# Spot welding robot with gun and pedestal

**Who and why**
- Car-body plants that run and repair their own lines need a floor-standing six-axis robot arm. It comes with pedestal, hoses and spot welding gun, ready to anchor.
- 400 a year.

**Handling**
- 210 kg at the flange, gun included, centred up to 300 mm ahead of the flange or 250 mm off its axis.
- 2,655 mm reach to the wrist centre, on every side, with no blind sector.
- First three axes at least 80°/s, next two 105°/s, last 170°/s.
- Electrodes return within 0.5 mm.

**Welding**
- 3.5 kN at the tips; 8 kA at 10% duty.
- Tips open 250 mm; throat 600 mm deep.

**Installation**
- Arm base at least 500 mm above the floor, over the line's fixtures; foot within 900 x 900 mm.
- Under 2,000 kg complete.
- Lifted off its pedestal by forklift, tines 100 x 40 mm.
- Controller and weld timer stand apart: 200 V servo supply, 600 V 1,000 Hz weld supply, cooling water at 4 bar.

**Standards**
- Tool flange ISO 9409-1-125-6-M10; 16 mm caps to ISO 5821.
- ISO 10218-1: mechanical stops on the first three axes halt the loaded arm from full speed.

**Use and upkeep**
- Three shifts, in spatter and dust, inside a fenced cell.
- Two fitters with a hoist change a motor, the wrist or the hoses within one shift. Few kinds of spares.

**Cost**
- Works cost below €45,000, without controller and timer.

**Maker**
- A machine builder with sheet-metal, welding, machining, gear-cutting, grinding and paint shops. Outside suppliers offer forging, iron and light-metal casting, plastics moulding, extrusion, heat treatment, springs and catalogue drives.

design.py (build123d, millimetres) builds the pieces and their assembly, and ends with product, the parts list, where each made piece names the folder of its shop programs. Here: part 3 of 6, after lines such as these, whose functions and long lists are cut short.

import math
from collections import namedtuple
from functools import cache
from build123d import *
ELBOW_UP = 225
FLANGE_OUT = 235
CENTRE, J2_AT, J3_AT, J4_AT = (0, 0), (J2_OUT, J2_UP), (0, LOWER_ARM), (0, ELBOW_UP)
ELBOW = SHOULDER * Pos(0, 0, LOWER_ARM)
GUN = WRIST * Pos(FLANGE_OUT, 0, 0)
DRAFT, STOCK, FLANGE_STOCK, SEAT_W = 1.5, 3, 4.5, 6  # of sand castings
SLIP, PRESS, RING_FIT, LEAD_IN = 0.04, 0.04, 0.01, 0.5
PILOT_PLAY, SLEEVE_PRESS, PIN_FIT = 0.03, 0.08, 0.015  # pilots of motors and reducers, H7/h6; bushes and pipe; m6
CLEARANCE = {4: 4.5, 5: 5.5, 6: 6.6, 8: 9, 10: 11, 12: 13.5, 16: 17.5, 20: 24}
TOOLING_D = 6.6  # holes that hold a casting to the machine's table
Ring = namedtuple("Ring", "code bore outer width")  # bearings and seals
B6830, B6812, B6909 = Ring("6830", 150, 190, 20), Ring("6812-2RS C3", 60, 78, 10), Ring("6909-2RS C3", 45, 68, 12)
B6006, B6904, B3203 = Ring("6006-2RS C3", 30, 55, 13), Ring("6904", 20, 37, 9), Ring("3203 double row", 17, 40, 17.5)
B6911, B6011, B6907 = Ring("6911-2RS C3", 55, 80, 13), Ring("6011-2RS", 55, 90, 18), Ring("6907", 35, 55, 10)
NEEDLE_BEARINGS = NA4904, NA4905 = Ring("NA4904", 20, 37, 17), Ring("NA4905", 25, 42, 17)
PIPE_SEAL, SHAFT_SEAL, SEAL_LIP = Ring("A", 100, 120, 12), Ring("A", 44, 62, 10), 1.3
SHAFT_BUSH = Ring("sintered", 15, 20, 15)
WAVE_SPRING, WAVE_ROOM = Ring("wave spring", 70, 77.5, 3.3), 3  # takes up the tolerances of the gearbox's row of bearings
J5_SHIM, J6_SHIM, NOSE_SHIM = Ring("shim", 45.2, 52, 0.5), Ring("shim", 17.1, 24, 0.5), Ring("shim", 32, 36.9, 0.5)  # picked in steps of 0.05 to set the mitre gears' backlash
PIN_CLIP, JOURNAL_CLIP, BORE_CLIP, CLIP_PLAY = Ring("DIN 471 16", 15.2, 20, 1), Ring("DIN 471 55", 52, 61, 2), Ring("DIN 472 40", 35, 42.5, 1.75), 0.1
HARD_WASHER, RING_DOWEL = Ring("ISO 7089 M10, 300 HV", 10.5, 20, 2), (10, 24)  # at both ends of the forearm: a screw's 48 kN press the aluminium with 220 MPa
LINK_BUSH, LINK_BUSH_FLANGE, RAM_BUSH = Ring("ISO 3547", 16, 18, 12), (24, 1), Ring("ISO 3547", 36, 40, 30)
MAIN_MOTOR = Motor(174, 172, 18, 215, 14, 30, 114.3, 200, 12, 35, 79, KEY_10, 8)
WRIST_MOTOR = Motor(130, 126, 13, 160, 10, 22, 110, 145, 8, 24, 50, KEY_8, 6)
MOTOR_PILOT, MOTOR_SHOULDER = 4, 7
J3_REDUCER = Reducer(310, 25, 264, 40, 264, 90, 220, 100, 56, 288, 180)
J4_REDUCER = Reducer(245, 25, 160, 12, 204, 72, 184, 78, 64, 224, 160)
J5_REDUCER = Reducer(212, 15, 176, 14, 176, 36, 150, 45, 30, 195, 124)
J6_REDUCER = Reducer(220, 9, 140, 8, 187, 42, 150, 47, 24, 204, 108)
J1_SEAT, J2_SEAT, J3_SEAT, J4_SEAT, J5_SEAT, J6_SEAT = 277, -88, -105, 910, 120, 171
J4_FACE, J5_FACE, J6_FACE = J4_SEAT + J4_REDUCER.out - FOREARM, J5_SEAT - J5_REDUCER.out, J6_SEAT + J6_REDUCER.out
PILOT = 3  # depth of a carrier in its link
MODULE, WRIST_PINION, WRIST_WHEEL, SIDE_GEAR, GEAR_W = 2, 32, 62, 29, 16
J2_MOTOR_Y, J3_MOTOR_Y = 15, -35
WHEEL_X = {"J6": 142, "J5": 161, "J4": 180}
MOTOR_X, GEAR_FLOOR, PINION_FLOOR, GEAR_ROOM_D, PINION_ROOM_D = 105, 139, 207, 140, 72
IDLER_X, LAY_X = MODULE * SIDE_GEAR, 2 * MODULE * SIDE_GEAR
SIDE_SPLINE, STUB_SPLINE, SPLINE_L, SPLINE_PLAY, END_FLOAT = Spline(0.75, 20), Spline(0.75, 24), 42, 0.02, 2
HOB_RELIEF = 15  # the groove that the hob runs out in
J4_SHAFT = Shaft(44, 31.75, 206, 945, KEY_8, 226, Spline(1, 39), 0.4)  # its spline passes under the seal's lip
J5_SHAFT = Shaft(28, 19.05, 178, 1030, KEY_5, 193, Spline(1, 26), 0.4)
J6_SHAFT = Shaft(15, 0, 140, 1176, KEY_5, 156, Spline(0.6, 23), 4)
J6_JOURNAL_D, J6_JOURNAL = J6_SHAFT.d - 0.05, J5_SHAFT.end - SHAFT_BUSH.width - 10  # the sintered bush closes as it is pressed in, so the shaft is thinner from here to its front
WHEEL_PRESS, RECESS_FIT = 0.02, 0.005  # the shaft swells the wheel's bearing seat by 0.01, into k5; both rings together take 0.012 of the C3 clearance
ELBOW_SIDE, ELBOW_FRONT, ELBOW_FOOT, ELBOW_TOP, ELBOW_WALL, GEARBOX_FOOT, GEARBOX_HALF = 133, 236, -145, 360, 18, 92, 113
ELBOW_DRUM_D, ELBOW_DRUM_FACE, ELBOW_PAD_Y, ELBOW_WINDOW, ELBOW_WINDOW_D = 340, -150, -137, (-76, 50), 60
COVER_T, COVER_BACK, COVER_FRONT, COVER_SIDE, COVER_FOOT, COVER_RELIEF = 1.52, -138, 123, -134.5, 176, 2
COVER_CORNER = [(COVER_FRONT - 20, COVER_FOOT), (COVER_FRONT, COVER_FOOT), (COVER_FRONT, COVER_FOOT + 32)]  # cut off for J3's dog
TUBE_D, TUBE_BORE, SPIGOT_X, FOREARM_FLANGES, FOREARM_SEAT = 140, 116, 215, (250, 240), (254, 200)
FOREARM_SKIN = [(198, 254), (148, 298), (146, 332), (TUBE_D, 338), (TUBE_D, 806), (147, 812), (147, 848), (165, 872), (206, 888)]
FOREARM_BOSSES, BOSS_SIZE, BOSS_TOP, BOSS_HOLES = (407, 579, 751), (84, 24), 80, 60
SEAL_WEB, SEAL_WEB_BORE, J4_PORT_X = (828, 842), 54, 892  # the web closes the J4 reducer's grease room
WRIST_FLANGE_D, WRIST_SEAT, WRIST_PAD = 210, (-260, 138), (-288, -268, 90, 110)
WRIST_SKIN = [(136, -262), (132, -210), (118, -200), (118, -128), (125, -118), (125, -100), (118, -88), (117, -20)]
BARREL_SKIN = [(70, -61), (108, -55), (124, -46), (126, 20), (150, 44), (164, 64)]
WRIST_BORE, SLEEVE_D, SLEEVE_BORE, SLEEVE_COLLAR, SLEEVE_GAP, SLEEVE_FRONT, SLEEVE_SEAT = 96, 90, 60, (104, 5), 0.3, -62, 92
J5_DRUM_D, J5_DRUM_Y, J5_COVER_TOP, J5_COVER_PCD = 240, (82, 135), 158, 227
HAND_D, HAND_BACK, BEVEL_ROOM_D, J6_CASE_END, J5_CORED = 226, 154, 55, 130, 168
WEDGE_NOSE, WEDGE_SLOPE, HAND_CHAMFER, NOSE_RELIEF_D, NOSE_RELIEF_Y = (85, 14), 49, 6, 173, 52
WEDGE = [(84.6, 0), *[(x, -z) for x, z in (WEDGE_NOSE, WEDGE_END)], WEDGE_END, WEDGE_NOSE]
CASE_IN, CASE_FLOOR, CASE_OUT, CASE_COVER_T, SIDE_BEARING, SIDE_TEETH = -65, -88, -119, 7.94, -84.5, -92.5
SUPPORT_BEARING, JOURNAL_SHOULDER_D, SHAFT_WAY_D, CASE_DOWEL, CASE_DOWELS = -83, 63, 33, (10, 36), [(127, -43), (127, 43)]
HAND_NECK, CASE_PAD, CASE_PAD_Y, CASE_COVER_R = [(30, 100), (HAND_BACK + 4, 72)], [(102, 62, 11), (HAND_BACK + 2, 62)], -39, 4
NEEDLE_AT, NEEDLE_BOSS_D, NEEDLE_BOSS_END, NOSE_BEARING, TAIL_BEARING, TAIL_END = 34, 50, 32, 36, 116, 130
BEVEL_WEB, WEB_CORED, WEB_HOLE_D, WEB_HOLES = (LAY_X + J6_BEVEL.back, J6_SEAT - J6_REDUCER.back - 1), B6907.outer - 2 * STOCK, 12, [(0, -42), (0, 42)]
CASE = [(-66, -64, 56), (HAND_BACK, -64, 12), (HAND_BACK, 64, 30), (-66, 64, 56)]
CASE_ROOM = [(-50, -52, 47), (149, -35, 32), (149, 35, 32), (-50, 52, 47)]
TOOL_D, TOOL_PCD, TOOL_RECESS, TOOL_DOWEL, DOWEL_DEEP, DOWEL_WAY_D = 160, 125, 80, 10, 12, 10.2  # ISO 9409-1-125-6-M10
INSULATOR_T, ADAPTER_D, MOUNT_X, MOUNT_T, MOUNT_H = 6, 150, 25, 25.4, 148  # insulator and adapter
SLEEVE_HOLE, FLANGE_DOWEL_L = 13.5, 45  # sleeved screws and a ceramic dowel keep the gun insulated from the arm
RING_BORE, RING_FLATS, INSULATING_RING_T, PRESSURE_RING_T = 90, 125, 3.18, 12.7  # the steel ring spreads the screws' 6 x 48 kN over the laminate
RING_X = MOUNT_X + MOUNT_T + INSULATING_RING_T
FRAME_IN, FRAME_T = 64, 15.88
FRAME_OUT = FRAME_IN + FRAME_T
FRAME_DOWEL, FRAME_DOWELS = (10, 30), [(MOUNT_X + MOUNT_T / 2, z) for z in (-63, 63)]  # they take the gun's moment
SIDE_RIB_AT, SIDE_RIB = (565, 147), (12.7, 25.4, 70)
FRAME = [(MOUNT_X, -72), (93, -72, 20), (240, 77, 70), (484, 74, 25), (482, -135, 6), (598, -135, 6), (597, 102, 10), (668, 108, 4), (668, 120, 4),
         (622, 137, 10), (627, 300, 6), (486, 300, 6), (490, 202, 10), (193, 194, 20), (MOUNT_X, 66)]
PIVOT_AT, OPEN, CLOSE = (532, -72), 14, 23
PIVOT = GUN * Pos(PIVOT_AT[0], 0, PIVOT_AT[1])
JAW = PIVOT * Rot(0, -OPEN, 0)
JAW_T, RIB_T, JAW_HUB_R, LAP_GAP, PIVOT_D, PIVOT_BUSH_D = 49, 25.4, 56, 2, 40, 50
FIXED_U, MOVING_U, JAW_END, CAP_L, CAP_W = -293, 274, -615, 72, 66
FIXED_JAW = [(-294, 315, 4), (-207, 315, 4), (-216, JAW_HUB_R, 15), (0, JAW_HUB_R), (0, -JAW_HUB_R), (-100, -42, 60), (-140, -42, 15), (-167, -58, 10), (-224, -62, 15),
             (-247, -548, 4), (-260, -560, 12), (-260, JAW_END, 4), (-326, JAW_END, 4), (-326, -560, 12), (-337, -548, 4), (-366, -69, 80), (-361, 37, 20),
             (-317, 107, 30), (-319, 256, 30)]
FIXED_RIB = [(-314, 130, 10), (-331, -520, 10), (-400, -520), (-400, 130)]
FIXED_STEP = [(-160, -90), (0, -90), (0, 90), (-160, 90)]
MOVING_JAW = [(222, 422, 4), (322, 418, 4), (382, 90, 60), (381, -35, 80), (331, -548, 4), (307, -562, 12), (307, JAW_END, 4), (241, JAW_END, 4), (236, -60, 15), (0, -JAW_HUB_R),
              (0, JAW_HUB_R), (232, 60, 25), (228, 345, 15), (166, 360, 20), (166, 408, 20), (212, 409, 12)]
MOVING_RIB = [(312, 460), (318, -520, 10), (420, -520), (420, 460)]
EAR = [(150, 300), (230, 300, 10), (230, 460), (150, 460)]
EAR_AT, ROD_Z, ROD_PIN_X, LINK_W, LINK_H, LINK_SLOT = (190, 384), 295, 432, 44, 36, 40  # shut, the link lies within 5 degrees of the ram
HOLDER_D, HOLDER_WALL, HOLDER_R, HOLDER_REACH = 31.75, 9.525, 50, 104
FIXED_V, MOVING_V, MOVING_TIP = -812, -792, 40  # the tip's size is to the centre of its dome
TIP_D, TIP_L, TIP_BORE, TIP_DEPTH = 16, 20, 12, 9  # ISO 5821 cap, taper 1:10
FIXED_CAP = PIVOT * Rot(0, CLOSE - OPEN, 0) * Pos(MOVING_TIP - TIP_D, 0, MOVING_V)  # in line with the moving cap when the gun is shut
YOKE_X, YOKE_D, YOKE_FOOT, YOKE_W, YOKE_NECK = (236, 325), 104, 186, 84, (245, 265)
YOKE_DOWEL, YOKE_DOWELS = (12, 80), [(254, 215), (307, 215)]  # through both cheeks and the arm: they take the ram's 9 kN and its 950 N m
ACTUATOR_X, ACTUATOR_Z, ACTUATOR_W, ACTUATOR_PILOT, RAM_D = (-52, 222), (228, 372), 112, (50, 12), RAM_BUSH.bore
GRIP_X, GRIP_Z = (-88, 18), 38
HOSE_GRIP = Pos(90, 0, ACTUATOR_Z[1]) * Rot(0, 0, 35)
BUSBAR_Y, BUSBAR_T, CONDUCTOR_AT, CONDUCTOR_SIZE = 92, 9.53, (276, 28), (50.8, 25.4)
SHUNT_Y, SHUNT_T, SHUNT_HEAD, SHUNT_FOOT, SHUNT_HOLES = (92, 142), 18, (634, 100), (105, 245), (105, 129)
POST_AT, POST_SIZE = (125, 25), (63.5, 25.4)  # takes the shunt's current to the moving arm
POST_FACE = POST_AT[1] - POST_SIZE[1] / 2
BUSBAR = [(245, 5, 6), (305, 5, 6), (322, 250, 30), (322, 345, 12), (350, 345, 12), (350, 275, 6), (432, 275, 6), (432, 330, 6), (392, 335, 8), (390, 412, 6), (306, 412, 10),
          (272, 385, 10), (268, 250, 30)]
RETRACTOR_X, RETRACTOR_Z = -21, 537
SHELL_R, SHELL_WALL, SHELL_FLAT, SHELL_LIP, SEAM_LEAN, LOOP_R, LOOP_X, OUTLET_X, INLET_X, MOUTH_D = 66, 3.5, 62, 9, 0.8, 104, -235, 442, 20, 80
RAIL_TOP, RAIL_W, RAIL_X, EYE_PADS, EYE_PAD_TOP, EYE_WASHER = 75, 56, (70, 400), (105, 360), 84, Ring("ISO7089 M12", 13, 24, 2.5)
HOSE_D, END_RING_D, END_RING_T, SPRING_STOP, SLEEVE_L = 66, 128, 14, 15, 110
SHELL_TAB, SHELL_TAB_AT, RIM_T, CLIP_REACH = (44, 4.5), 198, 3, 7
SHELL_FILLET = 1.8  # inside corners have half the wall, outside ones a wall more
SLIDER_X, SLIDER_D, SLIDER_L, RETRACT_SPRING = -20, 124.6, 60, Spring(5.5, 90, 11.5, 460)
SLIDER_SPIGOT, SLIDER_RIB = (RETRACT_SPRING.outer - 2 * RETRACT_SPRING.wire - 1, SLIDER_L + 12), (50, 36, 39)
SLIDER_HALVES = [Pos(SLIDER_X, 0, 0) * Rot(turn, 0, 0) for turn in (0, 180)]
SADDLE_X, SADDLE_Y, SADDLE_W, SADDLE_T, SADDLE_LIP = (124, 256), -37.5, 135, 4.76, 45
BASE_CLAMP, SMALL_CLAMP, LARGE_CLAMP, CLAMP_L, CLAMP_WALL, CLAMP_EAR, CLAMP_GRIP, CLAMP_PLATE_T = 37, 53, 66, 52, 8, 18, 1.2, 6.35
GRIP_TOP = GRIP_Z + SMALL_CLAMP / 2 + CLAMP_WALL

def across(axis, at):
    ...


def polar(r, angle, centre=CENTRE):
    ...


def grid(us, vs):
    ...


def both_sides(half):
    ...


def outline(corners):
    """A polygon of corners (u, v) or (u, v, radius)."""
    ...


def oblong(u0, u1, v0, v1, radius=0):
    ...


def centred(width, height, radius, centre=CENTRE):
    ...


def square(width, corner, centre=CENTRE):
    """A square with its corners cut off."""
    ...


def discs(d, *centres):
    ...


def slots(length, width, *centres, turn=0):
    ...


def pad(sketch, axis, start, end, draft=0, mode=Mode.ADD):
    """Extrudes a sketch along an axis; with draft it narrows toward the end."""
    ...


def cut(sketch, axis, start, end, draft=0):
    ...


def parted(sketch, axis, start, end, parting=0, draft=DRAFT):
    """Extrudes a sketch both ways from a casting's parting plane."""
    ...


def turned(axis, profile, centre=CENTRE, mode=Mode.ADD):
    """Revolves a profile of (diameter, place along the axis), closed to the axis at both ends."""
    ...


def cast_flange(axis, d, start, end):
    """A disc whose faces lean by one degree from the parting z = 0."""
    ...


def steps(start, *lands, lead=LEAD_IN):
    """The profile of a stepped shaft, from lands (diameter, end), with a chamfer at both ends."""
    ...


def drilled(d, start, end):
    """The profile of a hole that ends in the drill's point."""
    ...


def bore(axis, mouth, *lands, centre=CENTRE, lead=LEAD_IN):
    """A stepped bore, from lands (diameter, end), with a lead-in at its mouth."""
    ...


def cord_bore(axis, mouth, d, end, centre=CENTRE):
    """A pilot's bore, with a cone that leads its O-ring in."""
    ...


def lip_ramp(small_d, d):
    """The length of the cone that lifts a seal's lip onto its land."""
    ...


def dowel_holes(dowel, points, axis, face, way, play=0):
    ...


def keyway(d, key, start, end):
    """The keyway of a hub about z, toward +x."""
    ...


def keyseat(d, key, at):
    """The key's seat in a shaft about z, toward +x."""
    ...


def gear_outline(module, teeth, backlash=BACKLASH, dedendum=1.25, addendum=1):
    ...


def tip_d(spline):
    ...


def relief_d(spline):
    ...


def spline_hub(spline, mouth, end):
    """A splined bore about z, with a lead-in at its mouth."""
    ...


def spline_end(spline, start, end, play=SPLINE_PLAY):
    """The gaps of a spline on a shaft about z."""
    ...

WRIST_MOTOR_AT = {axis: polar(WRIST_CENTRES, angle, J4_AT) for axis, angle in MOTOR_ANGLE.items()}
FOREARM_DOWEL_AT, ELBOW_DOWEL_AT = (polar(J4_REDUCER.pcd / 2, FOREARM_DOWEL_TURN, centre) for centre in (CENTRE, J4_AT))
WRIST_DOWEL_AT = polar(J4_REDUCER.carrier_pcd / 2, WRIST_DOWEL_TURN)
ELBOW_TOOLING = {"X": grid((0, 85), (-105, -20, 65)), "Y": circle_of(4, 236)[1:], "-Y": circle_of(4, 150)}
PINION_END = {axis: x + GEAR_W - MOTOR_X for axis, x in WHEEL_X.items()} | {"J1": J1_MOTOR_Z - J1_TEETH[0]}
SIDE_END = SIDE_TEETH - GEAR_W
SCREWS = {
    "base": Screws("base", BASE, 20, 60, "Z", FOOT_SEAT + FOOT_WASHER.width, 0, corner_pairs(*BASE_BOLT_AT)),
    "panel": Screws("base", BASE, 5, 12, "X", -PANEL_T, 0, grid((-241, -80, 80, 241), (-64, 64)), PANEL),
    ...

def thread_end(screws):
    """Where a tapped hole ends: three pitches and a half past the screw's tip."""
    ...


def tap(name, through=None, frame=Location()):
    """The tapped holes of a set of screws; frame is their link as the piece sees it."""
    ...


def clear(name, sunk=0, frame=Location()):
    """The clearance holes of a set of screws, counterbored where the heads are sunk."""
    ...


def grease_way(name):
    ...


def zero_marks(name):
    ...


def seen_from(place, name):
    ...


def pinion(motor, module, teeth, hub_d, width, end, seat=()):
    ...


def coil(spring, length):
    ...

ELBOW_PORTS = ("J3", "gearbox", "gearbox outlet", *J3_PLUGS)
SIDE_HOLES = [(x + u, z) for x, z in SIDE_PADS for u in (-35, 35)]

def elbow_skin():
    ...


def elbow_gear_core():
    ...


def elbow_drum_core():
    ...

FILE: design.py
def make_elbow_housing():
    with BuildPart() as part:
        add(elbow_skin())
        add(elbow_gear_core(), mode=Mode.SUBTRACT)
        add(elbow_drum_core(), mode=Mode.SUBTRACT)
        split(bisect_by=Plane.YZ.offset(ELBOW_FRONT), keep=Keep.BOTTOM)
        split(bisect_by=Plane.XY.offset(ELBOW_TOP), keep=Keep.BOTTOM)
        cut(outline(MOTOR_SEATS), "X", MOTOR_X, MOTOR_X - 2 * STOCK)
        cut(square(MAIN_MOTOR.square + 6, 10), "Y", J3_MOTOR_Y, J3_MOTOR_Y + STOCK)
        bore("X", ELBOW_FRONT, (GEAR_ROOM_D, SPIGOT_X - 2), centre=J4_AT)
        bore("X", GEAR_FLOOR, (B6006.outer, GEAR_FLOOR - B6006.width), (46, GEAR_FLOOR - B6006.width - 1), centre=J4_AT)
        for axis, at in WRIST_MOTOR_AT.items():
            bore("X", MOTOR_X, (WRIST_MOTOR.pilot, MOTOR_X + MOTOR_PILOT + 1), centre=at)
            tap(f"{axis} motor")
        bore("Y", J3_MOTOR_Y, (MAIN_MOTOR.pilot, J3_MOTOR_Y - MOTOR_PILOT - 1))
        cut(discs(J3_REDUCER.flange_d + 4), "Y", ELBOW_DRUM_FACE, J3_SEAT)
        cord_bore("Y", J3_SEAT, J3_REDUCER.spigot_d, J3_SEAT + J3_REDUCER.back + 1)
        tap("forearm", frame=Pos(0, 0, ELBOW_UP))
        dowel_holes(RING_DOWEL, [ELBOW_DOWEL_AT], "X", ELBOW_FRONT, -1)
        for name in ELBOW_PORTS:
            grease_way(name)
        for name in ("J3 case", "J3 motor", "motor cover", "cover side", "saddle", "elbow top clamp", "elbow plate", "tool socket", "elbow tie"):
            tap(name)
        cut(discs(8, *SIDE_HOLES), "Y", -ELBOW_PAD_Y, ELBOW_SIDE - 14)  # M8, for the user's equipment
        cut(discs(TOOLING_D, *ELBOW_TOOLING["X"]), "X", 205, ELBOW_FRONT)
        cut(discs(TOOLING_D, *ELBOW_TOOLING["Y"], *ELBOW_TOOLING["-Y"]), "Y", J3_MOTOR_Y + STOCK, J3_SEAT)
        zero_marks("elbow")
    return part.part


MOTOR_SEATS = [(-160, 215), (-12, 215, 0), (-12, 60), (160, 60), (160, 390), (-160, 390)]


def make_motor_cover():
    """One sheet: the top, with the near side and the back bent down."""
    inside, top = COVER_SIDE, ELBOW_TOP + COVER_T
    with BuildPart() as part:
        pad(outline([(ELBOW_SIDE, top), (inside - COVER_T, top, 2 * COVER_T), (inside - COVER_T, COVER_FOOT), (inside, COVER_FOOT), (inside, ELBOW_TOP, COVER_T), (ELBOW_SIDE, ELBOW_TOP)]),
            "X", COVER_BACK + 2 * COVER_T + COVER_RELIEF, COVER_FRONT)
        pad(outline([(0, top), (COVER_BACK, top, 2 * COVER_T), (COVER_BACK, COVER_FOOT), (COVER_BACK + COVER_T, COVER_FOOT), (COVER_BACK + COVER_T, ELBOW_TOP, COVER_T), (0, ELBOW_TOP)]),
            "Y", inside + COVER_T + COVER_RELIEF, ELBOW_SIDE)
        cut(outline(COVER_CORNER), "Y", inside, inside - COVER_T)
        clear("motor cover")
        clear("cover side")
    return part.part


def make_j4_pinion():
    return pinion(WRIST_MOTOR, MODULE, WRIST_PINION, 40, GEAR_W, PINION_END["J4"])


def make_j5_pinion():
    return pinion(WRIST_MOTOR, MODULE, WRIST_PINION, 40, GEAR_W, PINION_END["J5"])


def make_j6_pinion():
    return pinion(WRIST_MOTOR, MODULE, WRIST_PINION, 40, GEAR_W, PINION_END["J6"])


def wheel(axis, shaft, start, hub, recess=()):
    """A wheel of the elbow's gearbox: each carries the bearing of the next."""
    with BuildPart() as part:
        pad(gear_outline(MODULE, WRIST_WHEEL), "Z", WHEEL_X[axis], WHEEL_X[axis] + GEAR_W)
        turned("Z", steps(start, *hub))
        bore("Z", start, *recess, (shaft.d - 3, shaft.start))
        bore("Z", hub[-1][1], (shaft.d - WHEEL_PRESS, shaft.start))
        keyway(shaft.d, shaft.key, start, hub[-1][1])
    return part.part


def make_j6_wheel():
    return wheel("J6", J6_SHAFT, GEAR_FLOOR - B6006.width, [(B6006.bore + RING_FIT, GEAR_FLOOR), (37, WHEEL_X["J5"]), (B6006.bore, WHEEL_X["J5"] + B6006.width)])


def make_j5_wheel():
    seat = WHEEL_X["J5"] + B6006.width
    return wheel("J5", J5_SHAFT, WHEEL_X["J5"], [(64, WHEEL_X["J4"] - 1), (51, WHEEL_X["J4"]), (B6909.bore, WHEEL_X["J4"] + B6909.width), (40, J4_SHAFT.start - 1)],
                 [(B6006.outer - RECESS_FIT, seat), (46, seat + 1)])


def make_j4_wheel():
    seat = WHEEL_X["J4"] + B6909.width
    return wheel("J4", J4_SHAFT, WHEEL_X["J4"], [(80, 202), (65, SPIGOT_X), (B6812.bore, SPIGOT_X + B6812.width), (58, 245)],
                 [(B6909.outer - RECESS_FIT, seat), (61, seat + 1)])


# ================================================================ forearm
FOREARM_PORTS = ("J4", "J4 outlet")
BOSS_POINTS = grid(FOREARM_BOSSES, (-BOSS_HOLES / 2, BOSS_HOLES / 2))


@cache
def forearm_skin():
    with BuildPart() as part:
        turned("X", FOREARM_SKIN)
        cast_flange("X", FOREARM_FLANGES[0], ELBOW_FRONT - FLANGE_STOCK, FOREARM_SEAT[0] + FLANGE_STOCK)
        cast_flange("X", GEAR_ROOM_D + 2 * STOCK, SPIGOT_X - FLANGE_STOCK, ELBOW_FRONT + 5)
        cast_flange("X", FOREARM_FLANGES[1], 884, J4_SEAT + FLANGE_STOCK)
        pad(slots(*BOSS_SIZE, *grid(FOREARM_BOSSES, (0,)), turn=90), "Z", 45, BOSS_TOP, 3)
    return part.part


@cache
def forearm_core():
    with BuildPart() as part:
        turned("X", [(20, SPIGOT_X - 72), (70, SPIGOT_X - 60), (70, 240), (TUBE_BORE, 262), (TUBE_BORE, SEAL_WEB[0]), (SEAL_WEB_BORE, SEAL_WEB[0]), (SEAL_WEB_BORE, SEAL_WEB[1]),
                     (TUBE_BORE, SEAL_WEB[1]), (TUBE_BORE, 850), (J4_REDUCER.spigot_d - 2 * STOCK, 892), (J4_REDUCER.spigot_d - 2 * STOCK, J4_SEAT + 70), (20, J4_SEAT + 100)])
    return part.part


def make_forearm():
    with BuildPart() as part:
        add(forearm_skin())
        add(forearm_core(), mode=Mode.SUBTRACT)
        turned("X", steps(SPIGOT_X, (GEAR_ROOM_D - PILOT_PLAY, ELBOW_FRONT), (300, J4_SEAT)), mode=Mode.INTERSECT)
        bore("X", SPIGOT_X, (B6812.outer, SPIGOT_X + B6812.width + WAVE_ROOM))
        bore("X", SEAL_WEB[1], (SHAFT_SEAL.outer, SEAL_WEB[1] - SHAFT_SEAL.width))
        cord_bore("X", J4_SEAT, J4_REDUCER.spigot_d, J4_SEAT - J4_REDUCER.back - 1)
        cut(discs(300) - discs(FOREARM_SEAT[1]), "X", FOREARM_SEAT[0], FOREARM_SEAT[0] + SEAT_W)
        clear("forearm")
        dowel_holes(RING_DOWEL, [FOREARM_DOWEL_AT], "X", ELBOW_FRONT, 1, 2 * PIN_FIT)
        tap("J4 case", 880)
        for name in FOREARM_PORTS:
            grease_way(name)
        cut(discs(8, *BOSS_POINTS), "Z", BOSS_TOP, BOSS_TOP - 16)  # M8, for the user's equipment
    return part.part


def drive_shaft(shaft):
    with BuildPart() as part:
        turned("Z", steps(shaft.start, (shaft.d, shaft.end), lead=1))
        if shaft.bore:
            cut(discs(shaft.bore), "Z", shaft.start, shaft.end)
        keyseat(shaft.d, shaft.key, shaft.key_at)
        with BuildSketch(Plane.XZ):
            add(oblong(relief_d(shaft.spline) / 2, shaft.d, shaft.end - SPLINE_L - HOB_RELIEF, shaft.end - SPLINE_L, shaft.relief_r))
        revolve(axis=Axis.Z, mode=Mode.SUBTRACT)
        spline_end(shaft.spline, shaft.end - SPLINE_L - shaft.relief_r, shaft.end)
    return part.part


def make_j4_shaft():
    spline, foot = J4_SHAFT.spline, J4_SHAFT.end - SPLINE_L - HOB_RELIEF + J4_SHAFT.relief_r
    with BuildPart() as part:  # a cone rises from the hob's run-out to the seal's land
        add(drive_shaft(J4_SHAFT))
        turned("Z", [(J4_SHAFT.d + 2, J4_SHAFT.start), (J4_SHAFT.d + 2, foot - lip_ramp(relief_d(spline), J4_SHAFT.d + 2)), (relief_d(spline), foot), (tip_d(spline), foot + 1),
                     (tip_d(spline), J4_SHAFT.end - 1), (tip_d(spline) - 2, J4_SHAFT.end)], mode=Mode.INTERSECT)
    return part.part


def make_j5_shaft():
    with BuildPart() as part:  # its bush steadies the J6 shaft, which then whirls at 2500 rpm and runs at 1550
        add(drive_shaft(J5_SHAFT))
        bore("Z", J5_SHAFT.end, (SHAFT_BUSH.outer, J5_SHAFT.end - SHAFT_BUSH.width))
    return part.part


def make_j6_shaft():
    with BuildPart() as part:
        add(drive_shaft(J6_SHAFT))
        cut(discs(J6_SHAFT.d + 1) - discs(J6_JOURNAL_D), "Z", J6_JOURNAL, J6_SHAFT.end)
    return part.part


# ================================================================ wrist
WRIST_BACK = J4_FACE - PILOT
REAR_BEARING = J4_FACE + 16


@cache
def wrist_body_skin():
    with BuildPart() as part:
        turned("X", WRIST_SKIN)
        turned("Y", BARREL_SKIN)
        cast_flange("X", WRIST_FLANGE_D, WRIST_BACK - FLANGE_STOCK, WRIST_SEAT[0] + FLANGE_STOCK)
        cast_flange("Y", 166, 60, J5_FACE + PILOT + FLANGE_STOCK)
        cast_flange("Y", 72, CASE_FLOOR - STOCK, -50)
        parted(oblong(*WRIST_PAD), "Z", -42, 42)
    return part.part


@cache
def wrist_body_core():
    with BuildPart() as part:
        turned("X", [(20, WRIST_BACK - 74), (SLEEVE_D - 2 * STOCK, WRIST_BACK - 60), (SLEEVE_D - 2 * STOCK, J4_FACE + SLEEVE_SEAT - 10), (WRIST_BORE - 2, J4_FACE + SLEEVE_SEAT), (WRIST_BORE - 2, -10)])
        turned("Y", [(WRIST_BORE - 16, -48), (WRIST_BORE, -40), (WRIST_BORE, 140), (20, 156)])
        cut(discs(NEEDLE_BOSS_D + 4), "Y", -50, -NEEDLE_BOSS_END, 5)
    return part.part


def clip_groove(clip):
    """Behind the bearings of the gear case; their circlips take the bevel gears' thrust."""
    face = SUPPORT_BEARING if clip is JOURNAL_CLIP else SIDE_BEARING
    return face, face - clip.width - CLIP_PLAY


def bevel_shaft_seats(centre):
    """Needle bearing, spacer and ball bearing lie in a row between a lip and a circlip."""
    bore("Y", CASE_FLOOR, (B3203.outer, SIDE_BEARING + B3203.width), centre=centre)
    bore("Y", SIDE_BEARING + B3203.width, (NA4904.outer, -NEEDLE_AT), (SHAFT_WAY_D, -NEEDLE_BOSS_END), centre=centre)
    cut(discs(BORE_CLIP.outer, centre), "Y", *clip_groove(BORE_CLIP))


def make_wrist_body():
    shoulder = SUPPORT_BEARING + B6011.width
    with BuildPart() as part:
        add(wrist_body_skin())
        add(wrist_body_core(), mode=Mode.SUBTRACT)
        split(bisect_by=Plane.YZ.offset(WRIST_BACK))
        bore("X", WRIST_BACK, (J4_REDUCER.carrier_d, J4_FACE), (SLEEVE_COLLAR[0] + 1, J4_FACE + SLEEVE_COLLAR[1]), (SLEEVE_D, J4_FACE + SLEEVE_SEAT))
        cut(discs(180), "Y", J5_FACE + PILOT, 100)
        bore("Y", J5_FACE + PILOT, (J5_REDUCER.carrier_d, J5_FACE))
        cut(discs(90), "Y", -100, -62)
        turned("Y", steps(-58, (JOURNAL_SHOULDER_D, shoulder), (B6011.bore, CASE_FLOOR)))
        bevel_shaft_seats(CENTRE)
        cut(discs(JOURNAL_CLIP.outer) - discs(JOURNAL_CLIP.bore), "Y", *clip_groove(JOURNAL_CLIP))
        cut(discs(300) - discs(WRIST_SEAT[1]), "X", WRIST_SEAT[0], WRIST_SEAT[0] + SEAT_W)
        clear("J4 carrier")
        dowel_holes(RING_DOWEL, [WRIST_DOWEL_AT], "X", J4_FACE, 1, 2 * PIN_FIT)
        tap("J5 carrier")
        grease_way("wrist outlet")
        zero_marks("wrist")
    return part.part


def make_bearing_sleeve():
    """Carries the J5 bevel pinion. It is pressed into the wrist body up to its collar, which stays clear of the J4 carrier."""
    back = J4_FACE + SLEEVE_GAP
    with BuildPart() as part:
        turned("X", steps(back, (SLEEVE_COLLAR[0], J4_FACE + SLEEVE_COLLAR[1]), (SLEEVE_D + SLEEVE_PRESS, J4_FACE + SLEEVE_SEAT), (SLEEVE_D - 6, SLEEVE_FRONT)))
        bore("X", back, (B6909.outer, REAR_BEARING + B6909.width), (SLEEVE_BORE, SLEEVE_FRONT))
        bore("X", SLEEVE_FRONT, (B6909.outer, SLEEVE_FRONT - B6909.width))
    return part.part


@cache
def tilt_housing_skin():
    inner, outer = J5_DRUM_Y
    with BuildPart() as neck:
        parted(outline([(20, inner + 1), (HAND_BACK + 8, inner + 1), (HAND_BACK + 8, 106), (115, outer - 4), (20, outer - 4)]), "Z", -110, 110)
        pad(outline(both_sides(HAND_NECK)), "Y", 0, outer, mode=Mode.INTERSECT)
        turned("X", [(400, 20), (400, 80), (HAND_D - 4, HAND_BACK), (HAND_D - 4, HAND_BACK + 4)], mode=Mode.INTERSECT)
    with BuildPart() as case_pad:
        parted(oblong(90, 170, CASE_IN - STOCK - 3, CASE_PAD_Y + 1), "Z", -70, 70)
        pad(outline(both_sides(CASE_PAD)), "Y", -100, 0, mode=Mode.INTERSECT)
    with BuildPart() as flange:
        cast_flange("X", HAND_D, HAND_BACK - 4, J6_SEAT + FLANGE_STOCK)
        turned("X", steps(HAND_BACK - 4, (HAND_D + 2, FLANGE_OUT), lead=HAND_CHAMFER + 1), mode=Mode.INTERSECT)
    with BuildPart() as part:
        parted(oblong(60, 170, CASE_IN - STOCK - 3, 112), "Z", -120, 120)
        pad(outline(WEDGE), "Y", -100, 120, mode=Mode.INTERSECT)
        pad(discs(HAND_D - 6), "X", 0, 170, mode=Mode.INTERSECT)
        add([neck.part, case_pad.part, flange.part])
        cast_flange("Y", 210, inner, 110)
        cast_flange("Y", J5_DRUM_D, 98, outer + FLANGE_STOCK)
    return part.part


@cache
def tilt_housing_core():
    with BuildPart() as part:
        turned("Y", [(20, NOSE_RELIEF_Y - 20), (NOSE_RELIEF_D, NOSE_RELIEF_Y), (NOSE_RELIEF_D, J5_DRUM_Y[0] - 1), (J5_CORED, J5_DRUM_Y[0] + 1),
                     (J5_CORED, 108), (J5_REDUCER.flange_d - 4, 108), (J5_REDUCER.flange_d - 4, 152), (20, 176)])
    return part.part


@cache
def bevel_room_core():
    back, front = BEVEL_WEB[0], BEVEL_WEB[1] + STOCK
    with BuildPart() as part:
        turned("X", [(26, 100), (108, 138), (108, back - 1), (WEB_CORED, back), (WEB_CORED, front), (116, front + 1), (116, J6_SEAT + 40), (20, J6_SEAT + 56)])
        fillet(part.edges().filter_by(GeomType.CIRCLE).filter_by_position(Axis.X, back - 2, front + 2).filter_by(lambda edge: edge.radius > WEB_CORED), 3)
    return part.part


def make_tilt_housing():
    with BuildPart() as part:
        add(tilt_housing_skin())
        add(tilt_housing_core(), mode=Mode.SUBTRACT)
        add(bevel_room_core(), mode=Mode.SUBTRACT)
        split(bisect_by=Plane.YZ.offset(J6_SEAT), keep=Keep.BOTTOM)
        split(bisect_by=across("Y", J5_DRUM_Y[1]))
        cut(oblong(40, HAND_BACK, -130, 130), "Y", CASE_IN, -130)
        bore("Y", J5_DRUM_Y[1], (J5_REDUCER.flange_d + 2, J5_SEAT - J5_REDUCER.flange))
        cord_bore("Y", J5_SEAT - J5_REDUCER.flange, J5_REDUCER.body_d, J5_DRUM_Y[0] - 1)
        cord_bore("X", J6_SEAT, J6_REDUCER.spigot_d, BEVEL_WEB[1])
        bore("X", BEVEL_WEB[1], (B6907.outer, BEVEL_WEB[0] - 1))
        cut(discs(WEB_HOLE_D, *WEB_HOLES), "X", BEVEL_WEB[1], BEVEL_WEB[0] - 1)
        cut(discs(BEVEL_ROOM_D, (LAY_X, 0)), "Y", CASE_IN, 0)
        dowel_holes(CASE_DOWEL, CASE_DOWELS, "Y", CASE_IN, 1)
        for name in ("J5 case", "J5 cover", "gear case"):
            tap(name)
        tap("J6 case", J6_CASE_END)
        grease_way("J6 outlet")
        zero_marks("hand")
    return part.part


def make_gear_case():
    with BuildPart() as part:
        pad(outline(CASE), "Y", CASE_IN, CASE_OUT)
        cut(outline(CASE_ROOM), "Y", CASE_OUT, CASE_FLOOR)
        pad(discs(NEEDLE_BOSS_D, (LAY_X, 0)), "Y", CASE_IN, -NEEDLE_BOSS_END)
        bore("Y", CASE_FLOOR, (B6011.outer, CASE_IN))  # no shoulder: the reducer alone locates the hand along J5
        bevel_shaft_seats((LAY_X, 0))
        cut(discs(B3203.bore, (IDLER_X, 0)), "Y", CASE_FLOOR, CASE_IN)
        dowel_holes(CASE_DOWEL, CASE_DOWELS, "Y", CASE_IN, -1, 2 * PIN_FIT)
        clear("gear case", 10)
        tap("case cover")
    return part.part


def make_gear_case_cover():
    with BuildPart() as part:
        pad(outline(CASE), "Y", CASE_OUT, CASE_OUT - CASE_COVER_T)
        fillet(part.edges().group_by(Axis.Y)[0], CASE_COVER_R)
        clear("case cover", 6)
        grease_way("gear case inlet")
    return part.part


def spacer_ring(bore_d, outer, end):
    with BuildPart() as part:
        turned("Z", steps(NEEDLE_AT + NA4904.width, (outer, end), lead=0.3))
        bore("Z", NEEDLE_AT + NA4904.width, (bore_d, end), lead=0.3)
    return part.part


def make_inner_spacer():
    return spacer_ring(NA4904.bore + 0.1, J6_SHIM.outer + 1, -SIDE_BEARING - B3203.width - J6_SHIM.width)


def make_outer_spacer():
    return spacer_ring(SHAFT_WAY_D - 1, NA4904.outer - 0.1, -SIDE_BEARING - B3203.width - CLIP_PLAY)


def make_side_gear():
    with BuildPart() as part:
        pad(gear_outline(MODULE, SIDE_GEAR), "Z", -SIDE_TEETH, -SIDE_END)
        turned("Z", steps(-SIDE_BEARING, (25, -SIDE_END)))
        spline_hub(SIDE_SPLINE, -SIDE_BEARING, -SIDE_END)
    return part.part


def make_idler_gear():
    seat = -SIDE_END - B3203.width
    with BuildPart() as part:  # its lip lies between the bearing and the case's floor
        pad(gear_outline(MODULE, SIDE_GEAR), "Z", seat - 2, -SIDE_END)
        bore("Z", -SIDE_END, (B3203.outer - RING_FIT, seat), (35, seat - 2))
    return part.part


def make_idler_pin():
    with BuildPart() as part:
        turned("Z", steps(-CASE_IN + 1, (B3203.bore + PRESS, -CASE_FLOOR), (22, -SIDE_END - B3203.width), (B3203.bore, -SIDE_END - 1)))
        cut(discs(6), "Z", -SIDE_END, -thread_end(SCREWS["idler"]))
    return part.part


def make_j5_cover():
    rim = J5_DRUM_Y[1]
    with BuildPart() as part:
        turned("Y", [(J5_DRUM_D, rim), (J5_DRUM_D, rim + 5), (J5_DRUM_D - 2, rim + 6), (214, rim + 6), (208, rim + 13), (176, rim + 14), (172, J5_COVER_TOP - 3), (166, J5_COVER_TOP)])
        bore("Y", rim, (156, J5_COVER_TOP - 6), lead=5)
        clear("J5 cover")
        grease_way("wrist")
    return part.part


def make_tool_flange():
    with BuildPart() as part:
        turned("X", steps(J6_FACE - PILOT, (TOOL_D, FLANGE_OUT)))
        bore("X", J6_FACE - PILOT, (J6_REDUCER.carrier_d, J6_FACE))
        bore("X", FLANGE_OUT, (TOOL_RECESS, J6_FACE))
        cut(discs(TOOL_DOWEL, TOOL_DOWEL_AT), "X", FLANGE_OUT, FLANGE_OUT - DOWEL_DEEP)
        clear("J6 carrier", 9)
        tap("gun", J6_FACE - FLANGE_OUT, Pos(FLANGE_OUT, 0, 0))
        zero_marks("flange")
    return part.part


TOOL_DOWEL_AT = polar(TOOL_PCD / 2, 60)


# ================================================================ gun
def make_insulating_disc():
    with BuildPart() as part:
        turned("X", steps(-6, (TOOL_RECESS - 0.1, 0), (ADAPTER_D, INSULATOR_T), (TOOL_RECESS - 0.1, INSULATOR_T + 6)))
        cut(discs(DOWEL_WAY_D, TOOL_DOWEL_AT), "X", 0, INSULATOR_T)
        clear("gun")
    return part.part


def make_tool_adapter():
    with BuildPart() as part:
        turned("X", steps(INSULATOR_T, (ADAPTER_D, MOUNT_X), (TOOL_RECESS - SLIP, MOUNT_X + 6)))
        bore("X", INSULATOR_T, (TOOL_RECESS, INSULATOR_T + 7), (50, MOUNT_X + 6))
        cut(discs(DOWEL_WAY_D, TOOL_DOWEL_AT), "X", INSULATOR_T, MOUNT_X)
        cut(discs(SLEEVE_HOLE, *SCREWS["gun"].points), "X", INSULATOR_T, MOUNT_X)
    return part.part


def make_gun_mount():
    with BuildPart() as part:
        pad(oblong(-FRAME_IN, FRAME_IN, -MOUNT_H / 2, MOUNT_H / 2, 3), "X", MOUNT_X, MOUNT_X + MOUNT_T)
        bore("X", MOUNT_X, (TOOL_RECESS, MOUNT_X + MOUNT_T))
        cut(discs(DOWEL_WAY_D, TOOL_DOWEL_AT), "X", MOUNT_X, MOUNT_X + DOWEL_DEEP)
        cut(discs(SLEEVE_HOLE, *SCREWS["gun"].points), "X", MOUNT_X, MOUNT_X + MOUNT_T)
        for side in (-1, 1):
            cut(discs(FRAME_DOWEL[0], *FRAME_DOWELS), "Y", side * FRAME_IN, side * (FRAME_IN - FRAME_DOWEL[1] / 2 - 1))
        for name in ("near frame", "far frame", "strap foot"):
            tap(name)
    return part.part


def flange_ring(start, end):
    with BuildPart() as part:
        pad(discs(MOUNT_H) & centred(RING_FLATS, 2 * MOUNT_H, 0), "X", start, end)
        cut(discs(RING_BORE), "X", start, end)
        clear("gun")
    return part.part


def make_insulating_ring():
    return flange_ring(MOUNT_X + MOUNT_T, RING_X)


def make_pressure_ring():
    return flange_ring(RING_X, RING_X + PRESSURE_RING_T)


def side_plate(side, sign):
    with BuildPart() as part:
        pad(outline(FRAME), "Y", sign * FRAME_IN, sign * FRAME_OUT)
        cut(discs(PIVOT_D, PIVOT_AT), "Y", sign * FRAME_IN, SCREWS[f"{side} pivot"].face)
        for name in ("frame", "pivot", "jaw"):
            clear(f"{side} {name}")
        cut(discs(FRAME_DOWEL[0] + 2 * PIN_FIT, *FRAME_DOWELS), "Y", sign * FRAME_IN, sign * FRAME_OUT)
        clear("transformer" if side == "far" else "side rib")
    return part.part


def make_near_side_plate():
    return side_plate("near", -1)


def make_far_side_plate():
    return side_plate("far", 1)


def make_side_rib():
    thick, high, length = SIDE_RIB
    with BuildPart() as part:
        pad(centred(thick, length, 0, SIDE_RIB_AT), "Y", -FRAME_OUT, -FRAME_OUT - high)
        tap("side rib")
    return part.part


FIXED_TOOLING, MOVING_TOOLING = [(-235, 210), (-275, -60), (-280, -280), (-288, -520)], [(270, 330), (280, 0), (278, -270), (278, -520)]
RUN_OUT, RUN_OUT_V = (44, 20, 17), JAW_END + CAP_L - 9  # of the holder's seat

def jaw(corners, thin, side, holder_u, cap):
    """A gun arm about the pivot: its hub laps the other's, a rib runs down its back, and its end is half a clamp."""
    with BuildPart() as part:
        pad(outline(corners) + discs(2 * JAW_HUB_R), "Y", -JAW_T / 2, JAW_T / 2)
        for patch in thin:
            cut(outline(patch), "Y", RIB_T / 2, JAW_T)
            cut(outline(patch), "Y", -RIB_T / 2, -JAW_T)
        cut(discs(2 * JAW_HUB_R + 12), "Y", side * LAP_GAP / 2, -side * JAW_T)
        cut(discs(PIVOT_BUSH_D), "Y", -JAW_T, JAW_T)
        cut(oblong(holder_u - 80, holder_u + 80, JAW_END - 10, JAW_END + CAP_L + 1), "Y", 0, -JAW_T)
        cut(discs(HOLDER_D, (holder_u, 0)), "Z", JAW_END, JAW_END + CAP_L - 10)
        cut(slots(RUN_OUT[0], RUN_OUT[1], (holder_u, RUN_OUT_V)), "Y", 0, RUN_OUT[2])
        tap(cap)
    return part.part


def make_fixed_arm():
    with BuildPart() as part:
        add(jaw(FIXED_JAW, [FIXED_RIB], 1, FIXED_U, "fixed cap"))
        for name in ("near jaw", "far jaw", "busbar foot", "fixed beam tie", "fixed arm tie"):
            tap(name, frame=seen_from(PIVOT, name))
        clear("yoke", frame=seen_from(PIVOT, "yoke"))
        cut(outline(FIXED_STEP), "Y", -RIB_T / 2, -JAW_T)
        cut(discs(YOKE_DOWEL[0], *((x - PIVOT_AT[0], z - PIVOT_AT[1]) for x, z in YOKE_DOWELS)), "Y", -JAW_T, JAW_T)
        cut(discs(TOOLING_D, *FIXED_TOOLING), "Y", -JAW_T, JAW_T)
    return part.part


def make_moving_arm():
    with BuildPart() as part:
        add(jaw(MOVING_JAW, [MOVING_RIB, EAR], -1, MOVING_U, "moving cap"))
        cut(discs(LINK_BUSH.outer, EAR_AT), "Y", -JAW_T, JAW_T)
        cut(discs(TOOLING_D, *MOVING_TOOLING), "Y", -JAW_T, JAW_T)
        for name in ("shunt post", "moving beam tie", "moving arm tie"):
            tap(name)
    return part.part


def make_holder_cap():
    with BuildPart() as part:  # stands 1 off the arm, so that its screws squeeze the holder
        pad(oblong(-CAP_W / 2, CAP_W / 2, 0, CAP_L, 4), "Y", -1, -JAW_T / 2)
        cut(discs(HOLDER_D), "Z", 0, CAP_L)
        clear("fixed cap", 8, Pos(-FIXED_U, 0, -JAW_END))
    return part.part


HOLDER_TOP = JAW_END + CAP_L - 2
HOLDER_DROP = HOLDER_TOP - MOVING_V
SHANK_THREAD, SHANK_PITCH, SHANK_IN, SHANK_BORE, HOLDER_TAP, PORT_D = 14, 1.25, 14, 8.5, 18, 10
NECK_TUBE_D, NECK_R, NECK_IN, NECK_RUNS = 20, 22, 30, (24, 32)  # the fixed shank is a swan neck, on a spigot that lets it be turned into line
HOLDERS = (PIVOT * Pos(FIXED_U, 0, FIXED_V), JAW * Pos(MOVING_U, 0, MOVING_V) * Rot(0, 0, 180))
WATER_PORTS = (HOLDER_DROP - 95, HOLDER_DROP - 135)
COOLING_D, BUNG = 6, Ring("EPDM", 5.6, 13.8, 16)
BUNG_Z = (sum(WATER_PORTS) - BUNG.width) / 2


def electrode_holder(side, seat_d, seat_depth):
    """Origin: where the two legs' axes cross. The water ports lie where the tip force does not stress the tube."""
    with BuildPart() as part:
        with BuildLine(Plane.XZ):
            FilletPolyline((0, HOLDER_DROP), (0, 0), (HOLDER_REACH, 0), radius=HOLDER_R)
        with BuildSketch(Plane.XY.offset(HOLDER_DROP)):
            Circle(HOLDER_D / 2)
            Circle(HOLDER_D / 2 - HOLDER_WALL, mode=Mode.SUBTRACT)
        sweep()
        cut(discs(seat_d), "X", HOLDER_REACH, HOLDER_REACH - seat_depth)
        turned("X", drilled(seat_d - 0.5, HOLDER_REACH, HOLDER_REACH - seat_depth), mode=Mode.SUBTRACT)
        cut(discs(SHANK_THREAD), "Z", HOLDER_DROP, HOLDER_DROP - HOLDER_TAP)
        cut(discs(PORT_D, *grid((0,), WATER_PORTS)), "Y", 0, side * HOLDER_D)  # M10x1, water in and out
    return part.part


def make_fixed_holder():
    return electrode_holder(1, NECK_TUBE_D, NECK_IN + 2)


def make_moving_holder():
    return electrode_holder(-1, SHANK_THREAD, HOLDER_TAP)


MOVING_SHANK, SHANK_D, SHANK_BODY = MOVING_U - HOLDER_REACH - MOVING_TIP, 25, 55  # its length is to the centre of the cap's dome
CAP_MOUTH = TIP_D / 2 - TIP_L
NECK_TIP = HOLDERS[0].inverse() * FIXED_CAP


def cap_taper(dome):
    """The 1:10 taper under a cap whose dome has its centre at that place."""
    return [(TIP_D, dome + CAP_MOUTH - 2), (TIP_BORE + PRESS + 0.2, dome + CAP_MOUTH - 2), (TIP_BORE + PRESS - (TIP_DEPTH - 1) / 10, dome + CAP_MOUTH + TIP_DEPTH - 1)]


def neck_way(end):
    """The corners of the swan neck, and its end along the cap's axis."""
    return [(HOLDER_REACH + NECK_RUNS[0], 0), *(tuple((NECK_TIP * Pos(x, 0, 0)).position)[::2] for x in (-NECK_RUNS[1], end))]


def make_fixed_shank():
    with BuildPart() as nose:
        turned("X", [(TIP_D, CAP_MOUTH - 6), *cap_taper(0)])
        cut(discs(SHANK_BORE), "X", CAP_MOUTH - 6, 0)
    with BuildPart() as part:
        with BuildLine(Plane.XZ):
            FilletPolyline((HOLDER_REACH, 0), *neck_way(CAP_MOUTH - 5), radius=NECK_R)
        with BuildSketch(Plane.YZ.offset(HOLDER_REACH)):
            Circle(NECK_TUBE_D / 2)
            Circle(SHANK_BORE / 2, mode=Mode.SUBTRACT)
        sweep()
        turned("X", steps(HOLDER_REACH - NECK_IN, (NECK_TUBE_D + PRESS, HOLDER_REACH), (SHANK_D, HOLDER_REACH + 10)))
        cut(discs(SHANK_BORE), "X", 0, HOLDER_REACH + 10)
        add(nose.part.moved(NECK_TIP))
    return part.part


def make_moving_shank():
    with BuildPart() as part:  # screws into its holder
        turned("X", [(SHANK_THREAD - 2, -SHANK_IN), (SHANK_THREAD, 1 - SHANK_IN), (SHANK_THREAD, -3), (12, -3), (12, 0), (SHANK_D, 0), (SHANK_D, SHANK_BODY), (TIP_D, SHANK_BODY + 12),
                     *cap_taper(MOVING_SHANK)])
        cut(discs(SHANK_BORE), "X", -SHANK_IN, MOVING_SHANK)
    return part.part


def make_electrode_cap():
    with BuildPart() as part:
        with BuildSketch():
            with BuildLine():
                back = TIP_D / 2 - TIP_L
                Polyline((0, TIP_D / 2), (back, TIP_D / 2), (back, TIP_BORE / 2), (back + TIP_DEPTH, (TIP_BORE - TIP_DEPTH / 10) / 2), (back + TIP_DEPTH, 0), (TIP_D / 2, 0))
                RadiusArc((0, TIP_D / 2), (TIP_D / 2, 0), TIP_D / 2)
            make_face()
        revolve(axis=Axis.X)
    return part.part


def make_pivot_pin():
    with BuildPart() as part:
        turned("Y", steps(SCREWS["near pivot"].face, (PIVOT_D - 0.1, SCREWS["far pivot"].face), lead=1))
        tap("near pivot", frame=seen_from(PIVOT, "near pivot"))
        tap("far pivot", frame=seen_from(PIVOT, "far pivot"))
    return part.part


def make_pivot_bush():
    with BuildPart() as part:  # insulates the arm and spaces it from the side plate
        turned("Z", steps(LAP_GAP / 2, (PIVOT_BUSH_D + SLEEVE_PRESS, JAW_T / 2), (62, FRAME_IN - 0.1)))
        bore("Z", FRAME_IN - 0.1, (PIVOT_D + SLEEVE_PRESS, 0))  # closes to its nominal size as it is pressed in
    return part.part


def make_pivot_washer():
    with BuildPart() as part:
        pad(discs(100) - discs(PIVOT_D + 0.4), "Y", 0.05 - LAP_GAP / 2, LAP_GAP / 2 - 0.05)
    return part.part


def make_arm_spacer():
    with BuildPart() as part:
        turned("Z", steps(JAW_T / 2, (36, FRAME_IN)))
        cut(discs(CLEARANCE[10]), "Z", 0, FRAME_IN)
    return part.part


def make_actuator_yoke():
    with BuildPart() as part:
        pad(outline([(-YOKE_W / 2, YOKE_FOOT, 2), (YOKE_W / 2, YOKE_FOOT, 2), (YOKE_W / 2, YOKE_NECK[0], 20), (YOKE_D / 2, YOKE_NECK[1], 20), (YOKE_D / 2, ROD_Z + YOKE_D / 2, 48),
                     (-YOKE_D / 2, ROD_Z + YOKE_D / 2, 48), (-YOKE_D / 2, YOKE_NECK[1], 20), (-YOKE_W / 2, YOKE_NECK[0], 20)]), "X", *YOKE_X)
        cut(oblong(-JAW_T / 2 - 0.05, JAW_T / 2 + 0.05, YOKE_FOOT - 12, PIVOT_AT[1] + FIXED_JAW[0][1] + 10, 10), "X", *YOKE_X)
        # two bushes in one bore guide the ram and take the link's side force, 800 N at most
        bore("X", YOKE_X[0], (ACTUATOR_PILOT[0], YOKE_X[0] + ACTUATOR_PILOT[1]), centre=(0, ROD_Z))
        bore("X", YOKE_X[0] + ACTUATOR_PILOT[1], (RAM_BUSH.outer, YOKE_X[1]), centre=(0, ROD_Z))
        cut(discs(YOKE_DOWEL[0], *YOKE_DOWELS), "Y", -YOKE_W, YOKE_W)
        clear("actuator", 9)
        clear("yoke", 3)
        tap("yoke", YOKE_W / 2)
    return part.part


EAR_PIN = (JAW * Pos(EAR_AT[0], 0, EAR_AT[1])).position
ROD_PIN = (GUN * Pos(ROD_PIN_X, 0, ROD_Z)).position
LINK_L = (EAR_PIN - ROD_PIN).length
LINK = Plane(ROD_PIN, EAR_PIN - ROD_PIN, (0, -1, 0)).location


def make_gun_link():
    with BuildPart() as part:
        pad(slots(LINK_L + LINK_H, LINK_H, (LINK_L / 2, 0)), "Z", -LINK_W / 2, LINK_W / 2)
        for x, width in ((0, RIB_T), (LINK_L, RIB_T + 2 * LINK_BUSH_FLANGE[1])):
            cut(centred(2 * LINK_SLOT, width + 0.6, 7, (x, 0)), "Y", -LINK_W, LINK_W)
        cut(discs(LINK_BUSH.bore, (0, 0), (LINK_L, 0)), "Z", -LINK_W, LINK_W)
    return part.part


def make_busbar():
    with BuildPart() as part:
        pad(outline(BUSBAR), "Y", BUSBAR_Y, BUSBAR_Y + BUSBAR_T)
        clear("busbar head")
        clear("busbar foot")
    return part.part


def grip_half(low, high, corner):
    """Half the clamp of the dress pack's last run, on top of the actuator; it keeps the retractor's pull off the plugs."""
    half, (back, front) = SMALL_CLAMP / 2 + CLAMP_EAR, GRIP_X
    with BuildPart() as part:
        pad(outline([(-half, low), (half, low), (half, high, corner), (-half, high, corner)]) - discs(SMALL_CLAMP - CLAMP_GRIP, (0, GRIP_Z)), "X", back, front)
        cut(outline([(back, 0), (back + 2 * GRIP_TOP, 2 * GRIP_TOP), (back, 2 * GRIP_TOP)]), "Y", -2 * half, 2 * half)
        clear("hose grip", frame=HOSE_GRIP.inverse())
    return part.part


def make_hose_grip():
    return grip_half(0, GRIP_Z, 0)


def make_grip_cap():
    return grip_half(GRIP_Z, GRIP_TOP, 3)


def make_conductor_block():
    with BuildPart() as part:
        pad(centred(*CONDUCTOR_SIZE, 0, CONDUCTOR_AT), "Y", JAW_T / 2, BUSBAR_Y)
        clear("busbar foot")
    return part.part


def make_shunt_post():
    with BuildPart() as part:
        pad(centred(*POST_SIZE, 0, POST_AT), "Y", JAW_T / 2, SHUNT_Y[1])
        clear("shunt post")
        tap("shunt foot", POST_FACE + POST_SIZE[1])
    return part.part


# ================================================================ dress pack
def retractor_way(past):
    """The hose's way through the retractor, from the outlet round the loop to the inlet."""
    with BuildLine() as way:
        Line((OUTLET_X + past, 0), (LOOP_X, 0))
        ThreePointArc((LOOP_X, 0), (LOOP_X - LOOP_R, LOOP_R), (LOOP_X, 2 * LOOP_R))
        Line((LOOP_X, 2 * LOOP_R), (INLET_X + past, 2 * LOOP_R))
    return way.wire()


@cache
def shell_body(pads, wall=0):
    """Half the retractor above its seam; with wall, the room inside."""
    ridge_r, root_r = SHELL_FILLET + SHELL_WALL - wall, SHELL_FILLET + wall
    with BuildPart() as part:
        with BuildSketch(Plane.YZ.offset(OUTLET_X - wall)):
            with Locations((0, -SEAM_LEAN)):  # the sides lean at the seam, for draft
                Circle(SHELL_R + SEAM_LEAN - wall)
            split(bisect_by=Plane.XZ, keep=Keep.BOTTOM)
        sweep(path=retractor_way(-wall))
        for x, y in ((OUTLET_X - wall, 0), (INLET_X - wall, 2 * LOOP_R)):  # draft of the two ends
            cut(outline([(x, 0), (x + 5, 0), (x + 5, 80), (x - 4, 80)]), "Y", y - SHELL_R - 5, y + SHELL_R + 5)
            fillet(part.faces().sort_by_distance((x, y, SHELL_R / 2))[0].edges().filter_by(GeomType.LINE, reverse=True), ridge_r)
        with BuildPart() as web:
            pad(outline([(INLET_X - 8 - wall, 4), (INLET_X - 8 - wall, 2 * LOOP_R - 4), (LOOP_X - LOOP_R + 4, 2 * LOOP_R - 4, LOOP_R - 6), (LOOP_X - LOOP_R + 4, 4, LOOP_R - 6)]), "Z", 0, SHELL_FLAT - wall, 3)
            fillet(web.edges().sort_by_distance((INLET_X, LOOP_R, SHELL_FLAT))[0], ridge_r)
        fillet(part.edges(Select.NEW).filter_by_position(Axis.Z, RIM_T, SHELL_R), SHELL_FILLET)
        for start, end, top in pads:
            pad(oblong(start + wall, end - wall, wall - RAIL_W / 2, RAIL_W / 2 - wall, 10 - wall), "Z", 40, top - wall, 3)
            fillet(part.edges(Select.NEW), root_r)
            fillet(part.faces().sort_by_distance(((start + end) / 2, 0, top))[0].edges(), ridge_r)
    return part.part


def shell_rim():
    r = SHELL_R + SEAM_LEAN + SHELL_LIP
    return outline([(OUTLET_X - 6, -r, 4), (OUTLET_X - 6, r, 4), (INLET_X - 2, r, 8), (INLET_X - 2, 2 * LOOP_R + r, 4), (LOOP_X - LOOP_R - r, 2 * LOOP_R + r, LOOP_R + r - 1),
                    (LOOP_X - LOOP_R - r, -r, LOOP_R + r - 1)])


@cache
def shell_room(pads):
    with BuildPart() as part:
        add(shell_body(pads, SHELL_WALL))
        for x, y in ((OUTLET_X, 0), (INLET_X, 2 * LOOP_R)):
            pad(discs(MOUTH_D + 4, (y, -2)) & oblong(y - 50, y + 50, 0, 50), "X", x - 20, x + 12)
        cut(outline([(SLIDER_X - 3, 50), (SLIDER_X - 0.5, 50), (SLIDER_X + 0.4, 70), (SLIDER_X - 3.9, 70)]), "Y", -50, 50)  # rib that stops the slider
    return part.part


UPPER_PADS, LOWER_PADS = tuple((x - 36, x + 36, EYE_PAD_TOP) for x in EYE_PADS), ((*RAIL_X, RAIL_TOP),)


def shell(pads):
    with BuildPart() as part:
        add(shell_body(pads))
        pad(shell_rim(), "Z", 0, RIM_T)
        fillet(part.edges(Select.NEW).filter_by_position(Axis.Z, RIM_T - 0.01, RIM_T + 0.01), SHELL_FILLET)
        turned("X", [(2 * SHELL_R - 2, LOOP_X + 2), (2 * SHELL_R + 3, LOOP_X + 6), (2 * SHELL_R + 3, LOOP_X + 14), (2 * SHELL_R - 2, LOOP_X + 18)])  # bead where the loop begins
        split(bisect_by=Plane.XY)
        add(shell_room(pads), mode=Mode.SUBTRACT)
    return part.part


def make_upper_shell():
    with BuildPart() as part:
        pad(slots(*SHELL_TAB, polar(LOOP_R + SHELL_R - 10, SHELL_TAB_AT, (LOOP_X, LOOP_R)), turn=SHELL_TAB_AT + 90), "Z", 25, RAIL_TOP, 1)  # lifts the shell off
        add(shell_room(UPPER_PADS), mode=Mode.SUBTRACT)
        add(shell(UPPER_PADS))
        cut(discs(CLEARANCE[12], *grid(EYE_PADS, (0,))), "Z", 50, EYE_PAD_TOP)
    return part.part


def make_lower_shell():
    with BuildPart() as part:
        add(shell(LOWER_PADS))
        mirror(about=Plane.XY, mode=Mode.REPLACE)
        clear("rail")
    return part.part


def make_hose_bush():
    """Sits in a mouth of the shells; at the outlet it seats the spring and stops the slider."""
    with BuildPart() as part:
        turned("X", steps(END_RING_T, (END_RING_D, 0), (MOUTH_D - 0.2, -6.2), (RETRACT_SPRING.outer + 4, -SPRING_STOP), (RETRACT_SPRING.outer - 2 * RETRACT_SPRING.wire - 1, -SLEEVE_L), lead=1))
        bore("X", END_RING_T, (HOSE_D + 6, -SLEEVE_L), lead=8)
    return part.part


def make_hose_slider():
    """Half the clamp that joins the two conduits: it squeezes each in a bore of its own, and its rib lies in a groove of the one that it pulls back"""
    rib_d, rib_start, rib_end = SLIDER_RIB
    with BuildPart() as part:
        turned("X", steps(0, (SLIDER_D, SLIDER_L), SLIDER_SPIGOT, lead=1))
        bore("X", 0, (LARGE_CLAMP - CLAMP_GRIP, SLIDER_L / 2), (SMALL_CLAMP - CLAMP_GRIP, rib_start), (rib_d, rib_end), lead=2)
        bore("X", SLIDER_SPIGOT[1], (SMALL_CLAMP - CLAMP_GRIP, rib_end), lead=2)
        split(bisect_by=Plane.XY)
        clear("slider 1", SLIDER_D, SLIDER_HALVES[0].inverse())
        tap("slider 2", frame=SLIDER_HALVES[0].inverse())
    return part.part


def make_retractor_spring():
    return coil(RETRACT_SPRING, OUTLET_X - SPRING_STOP - SLIDER_X - SLIDER_L)


SADDLE_TOP = RETRACTOR_Z - RAIL_TOP


def make_retractor_saddle():
    (a, b), t, low, high = SADDLE_X, SADDLE_T, ELBOW_TOP, SADDLE_TOP
    with BuildPart() as part:
        pad(outline([(a - SADDLE_LIP, high), (a - SADDLE_LIP, high - t), (a, high - t, t), (a, low, 2 * t), (b, low, 2 * t), (b, high - t, t), (b + SADDLE_LIP, high - t), (b + SADDLE_LIP, high),
                     (b - t, high, 2 * t), (b - t, low + t, t), (a + t, low + t, t), (a + t, high, 2 * t)]), "Y", SADDLE_Y - SADDLE_W / 2, SADDLE_Y + SADDLE_W / 2)
        clear("saddle")
        clear("elbow top clamp")
        clear("rail", frame=seen_from(ELBOW, "rail"))
    return part.part
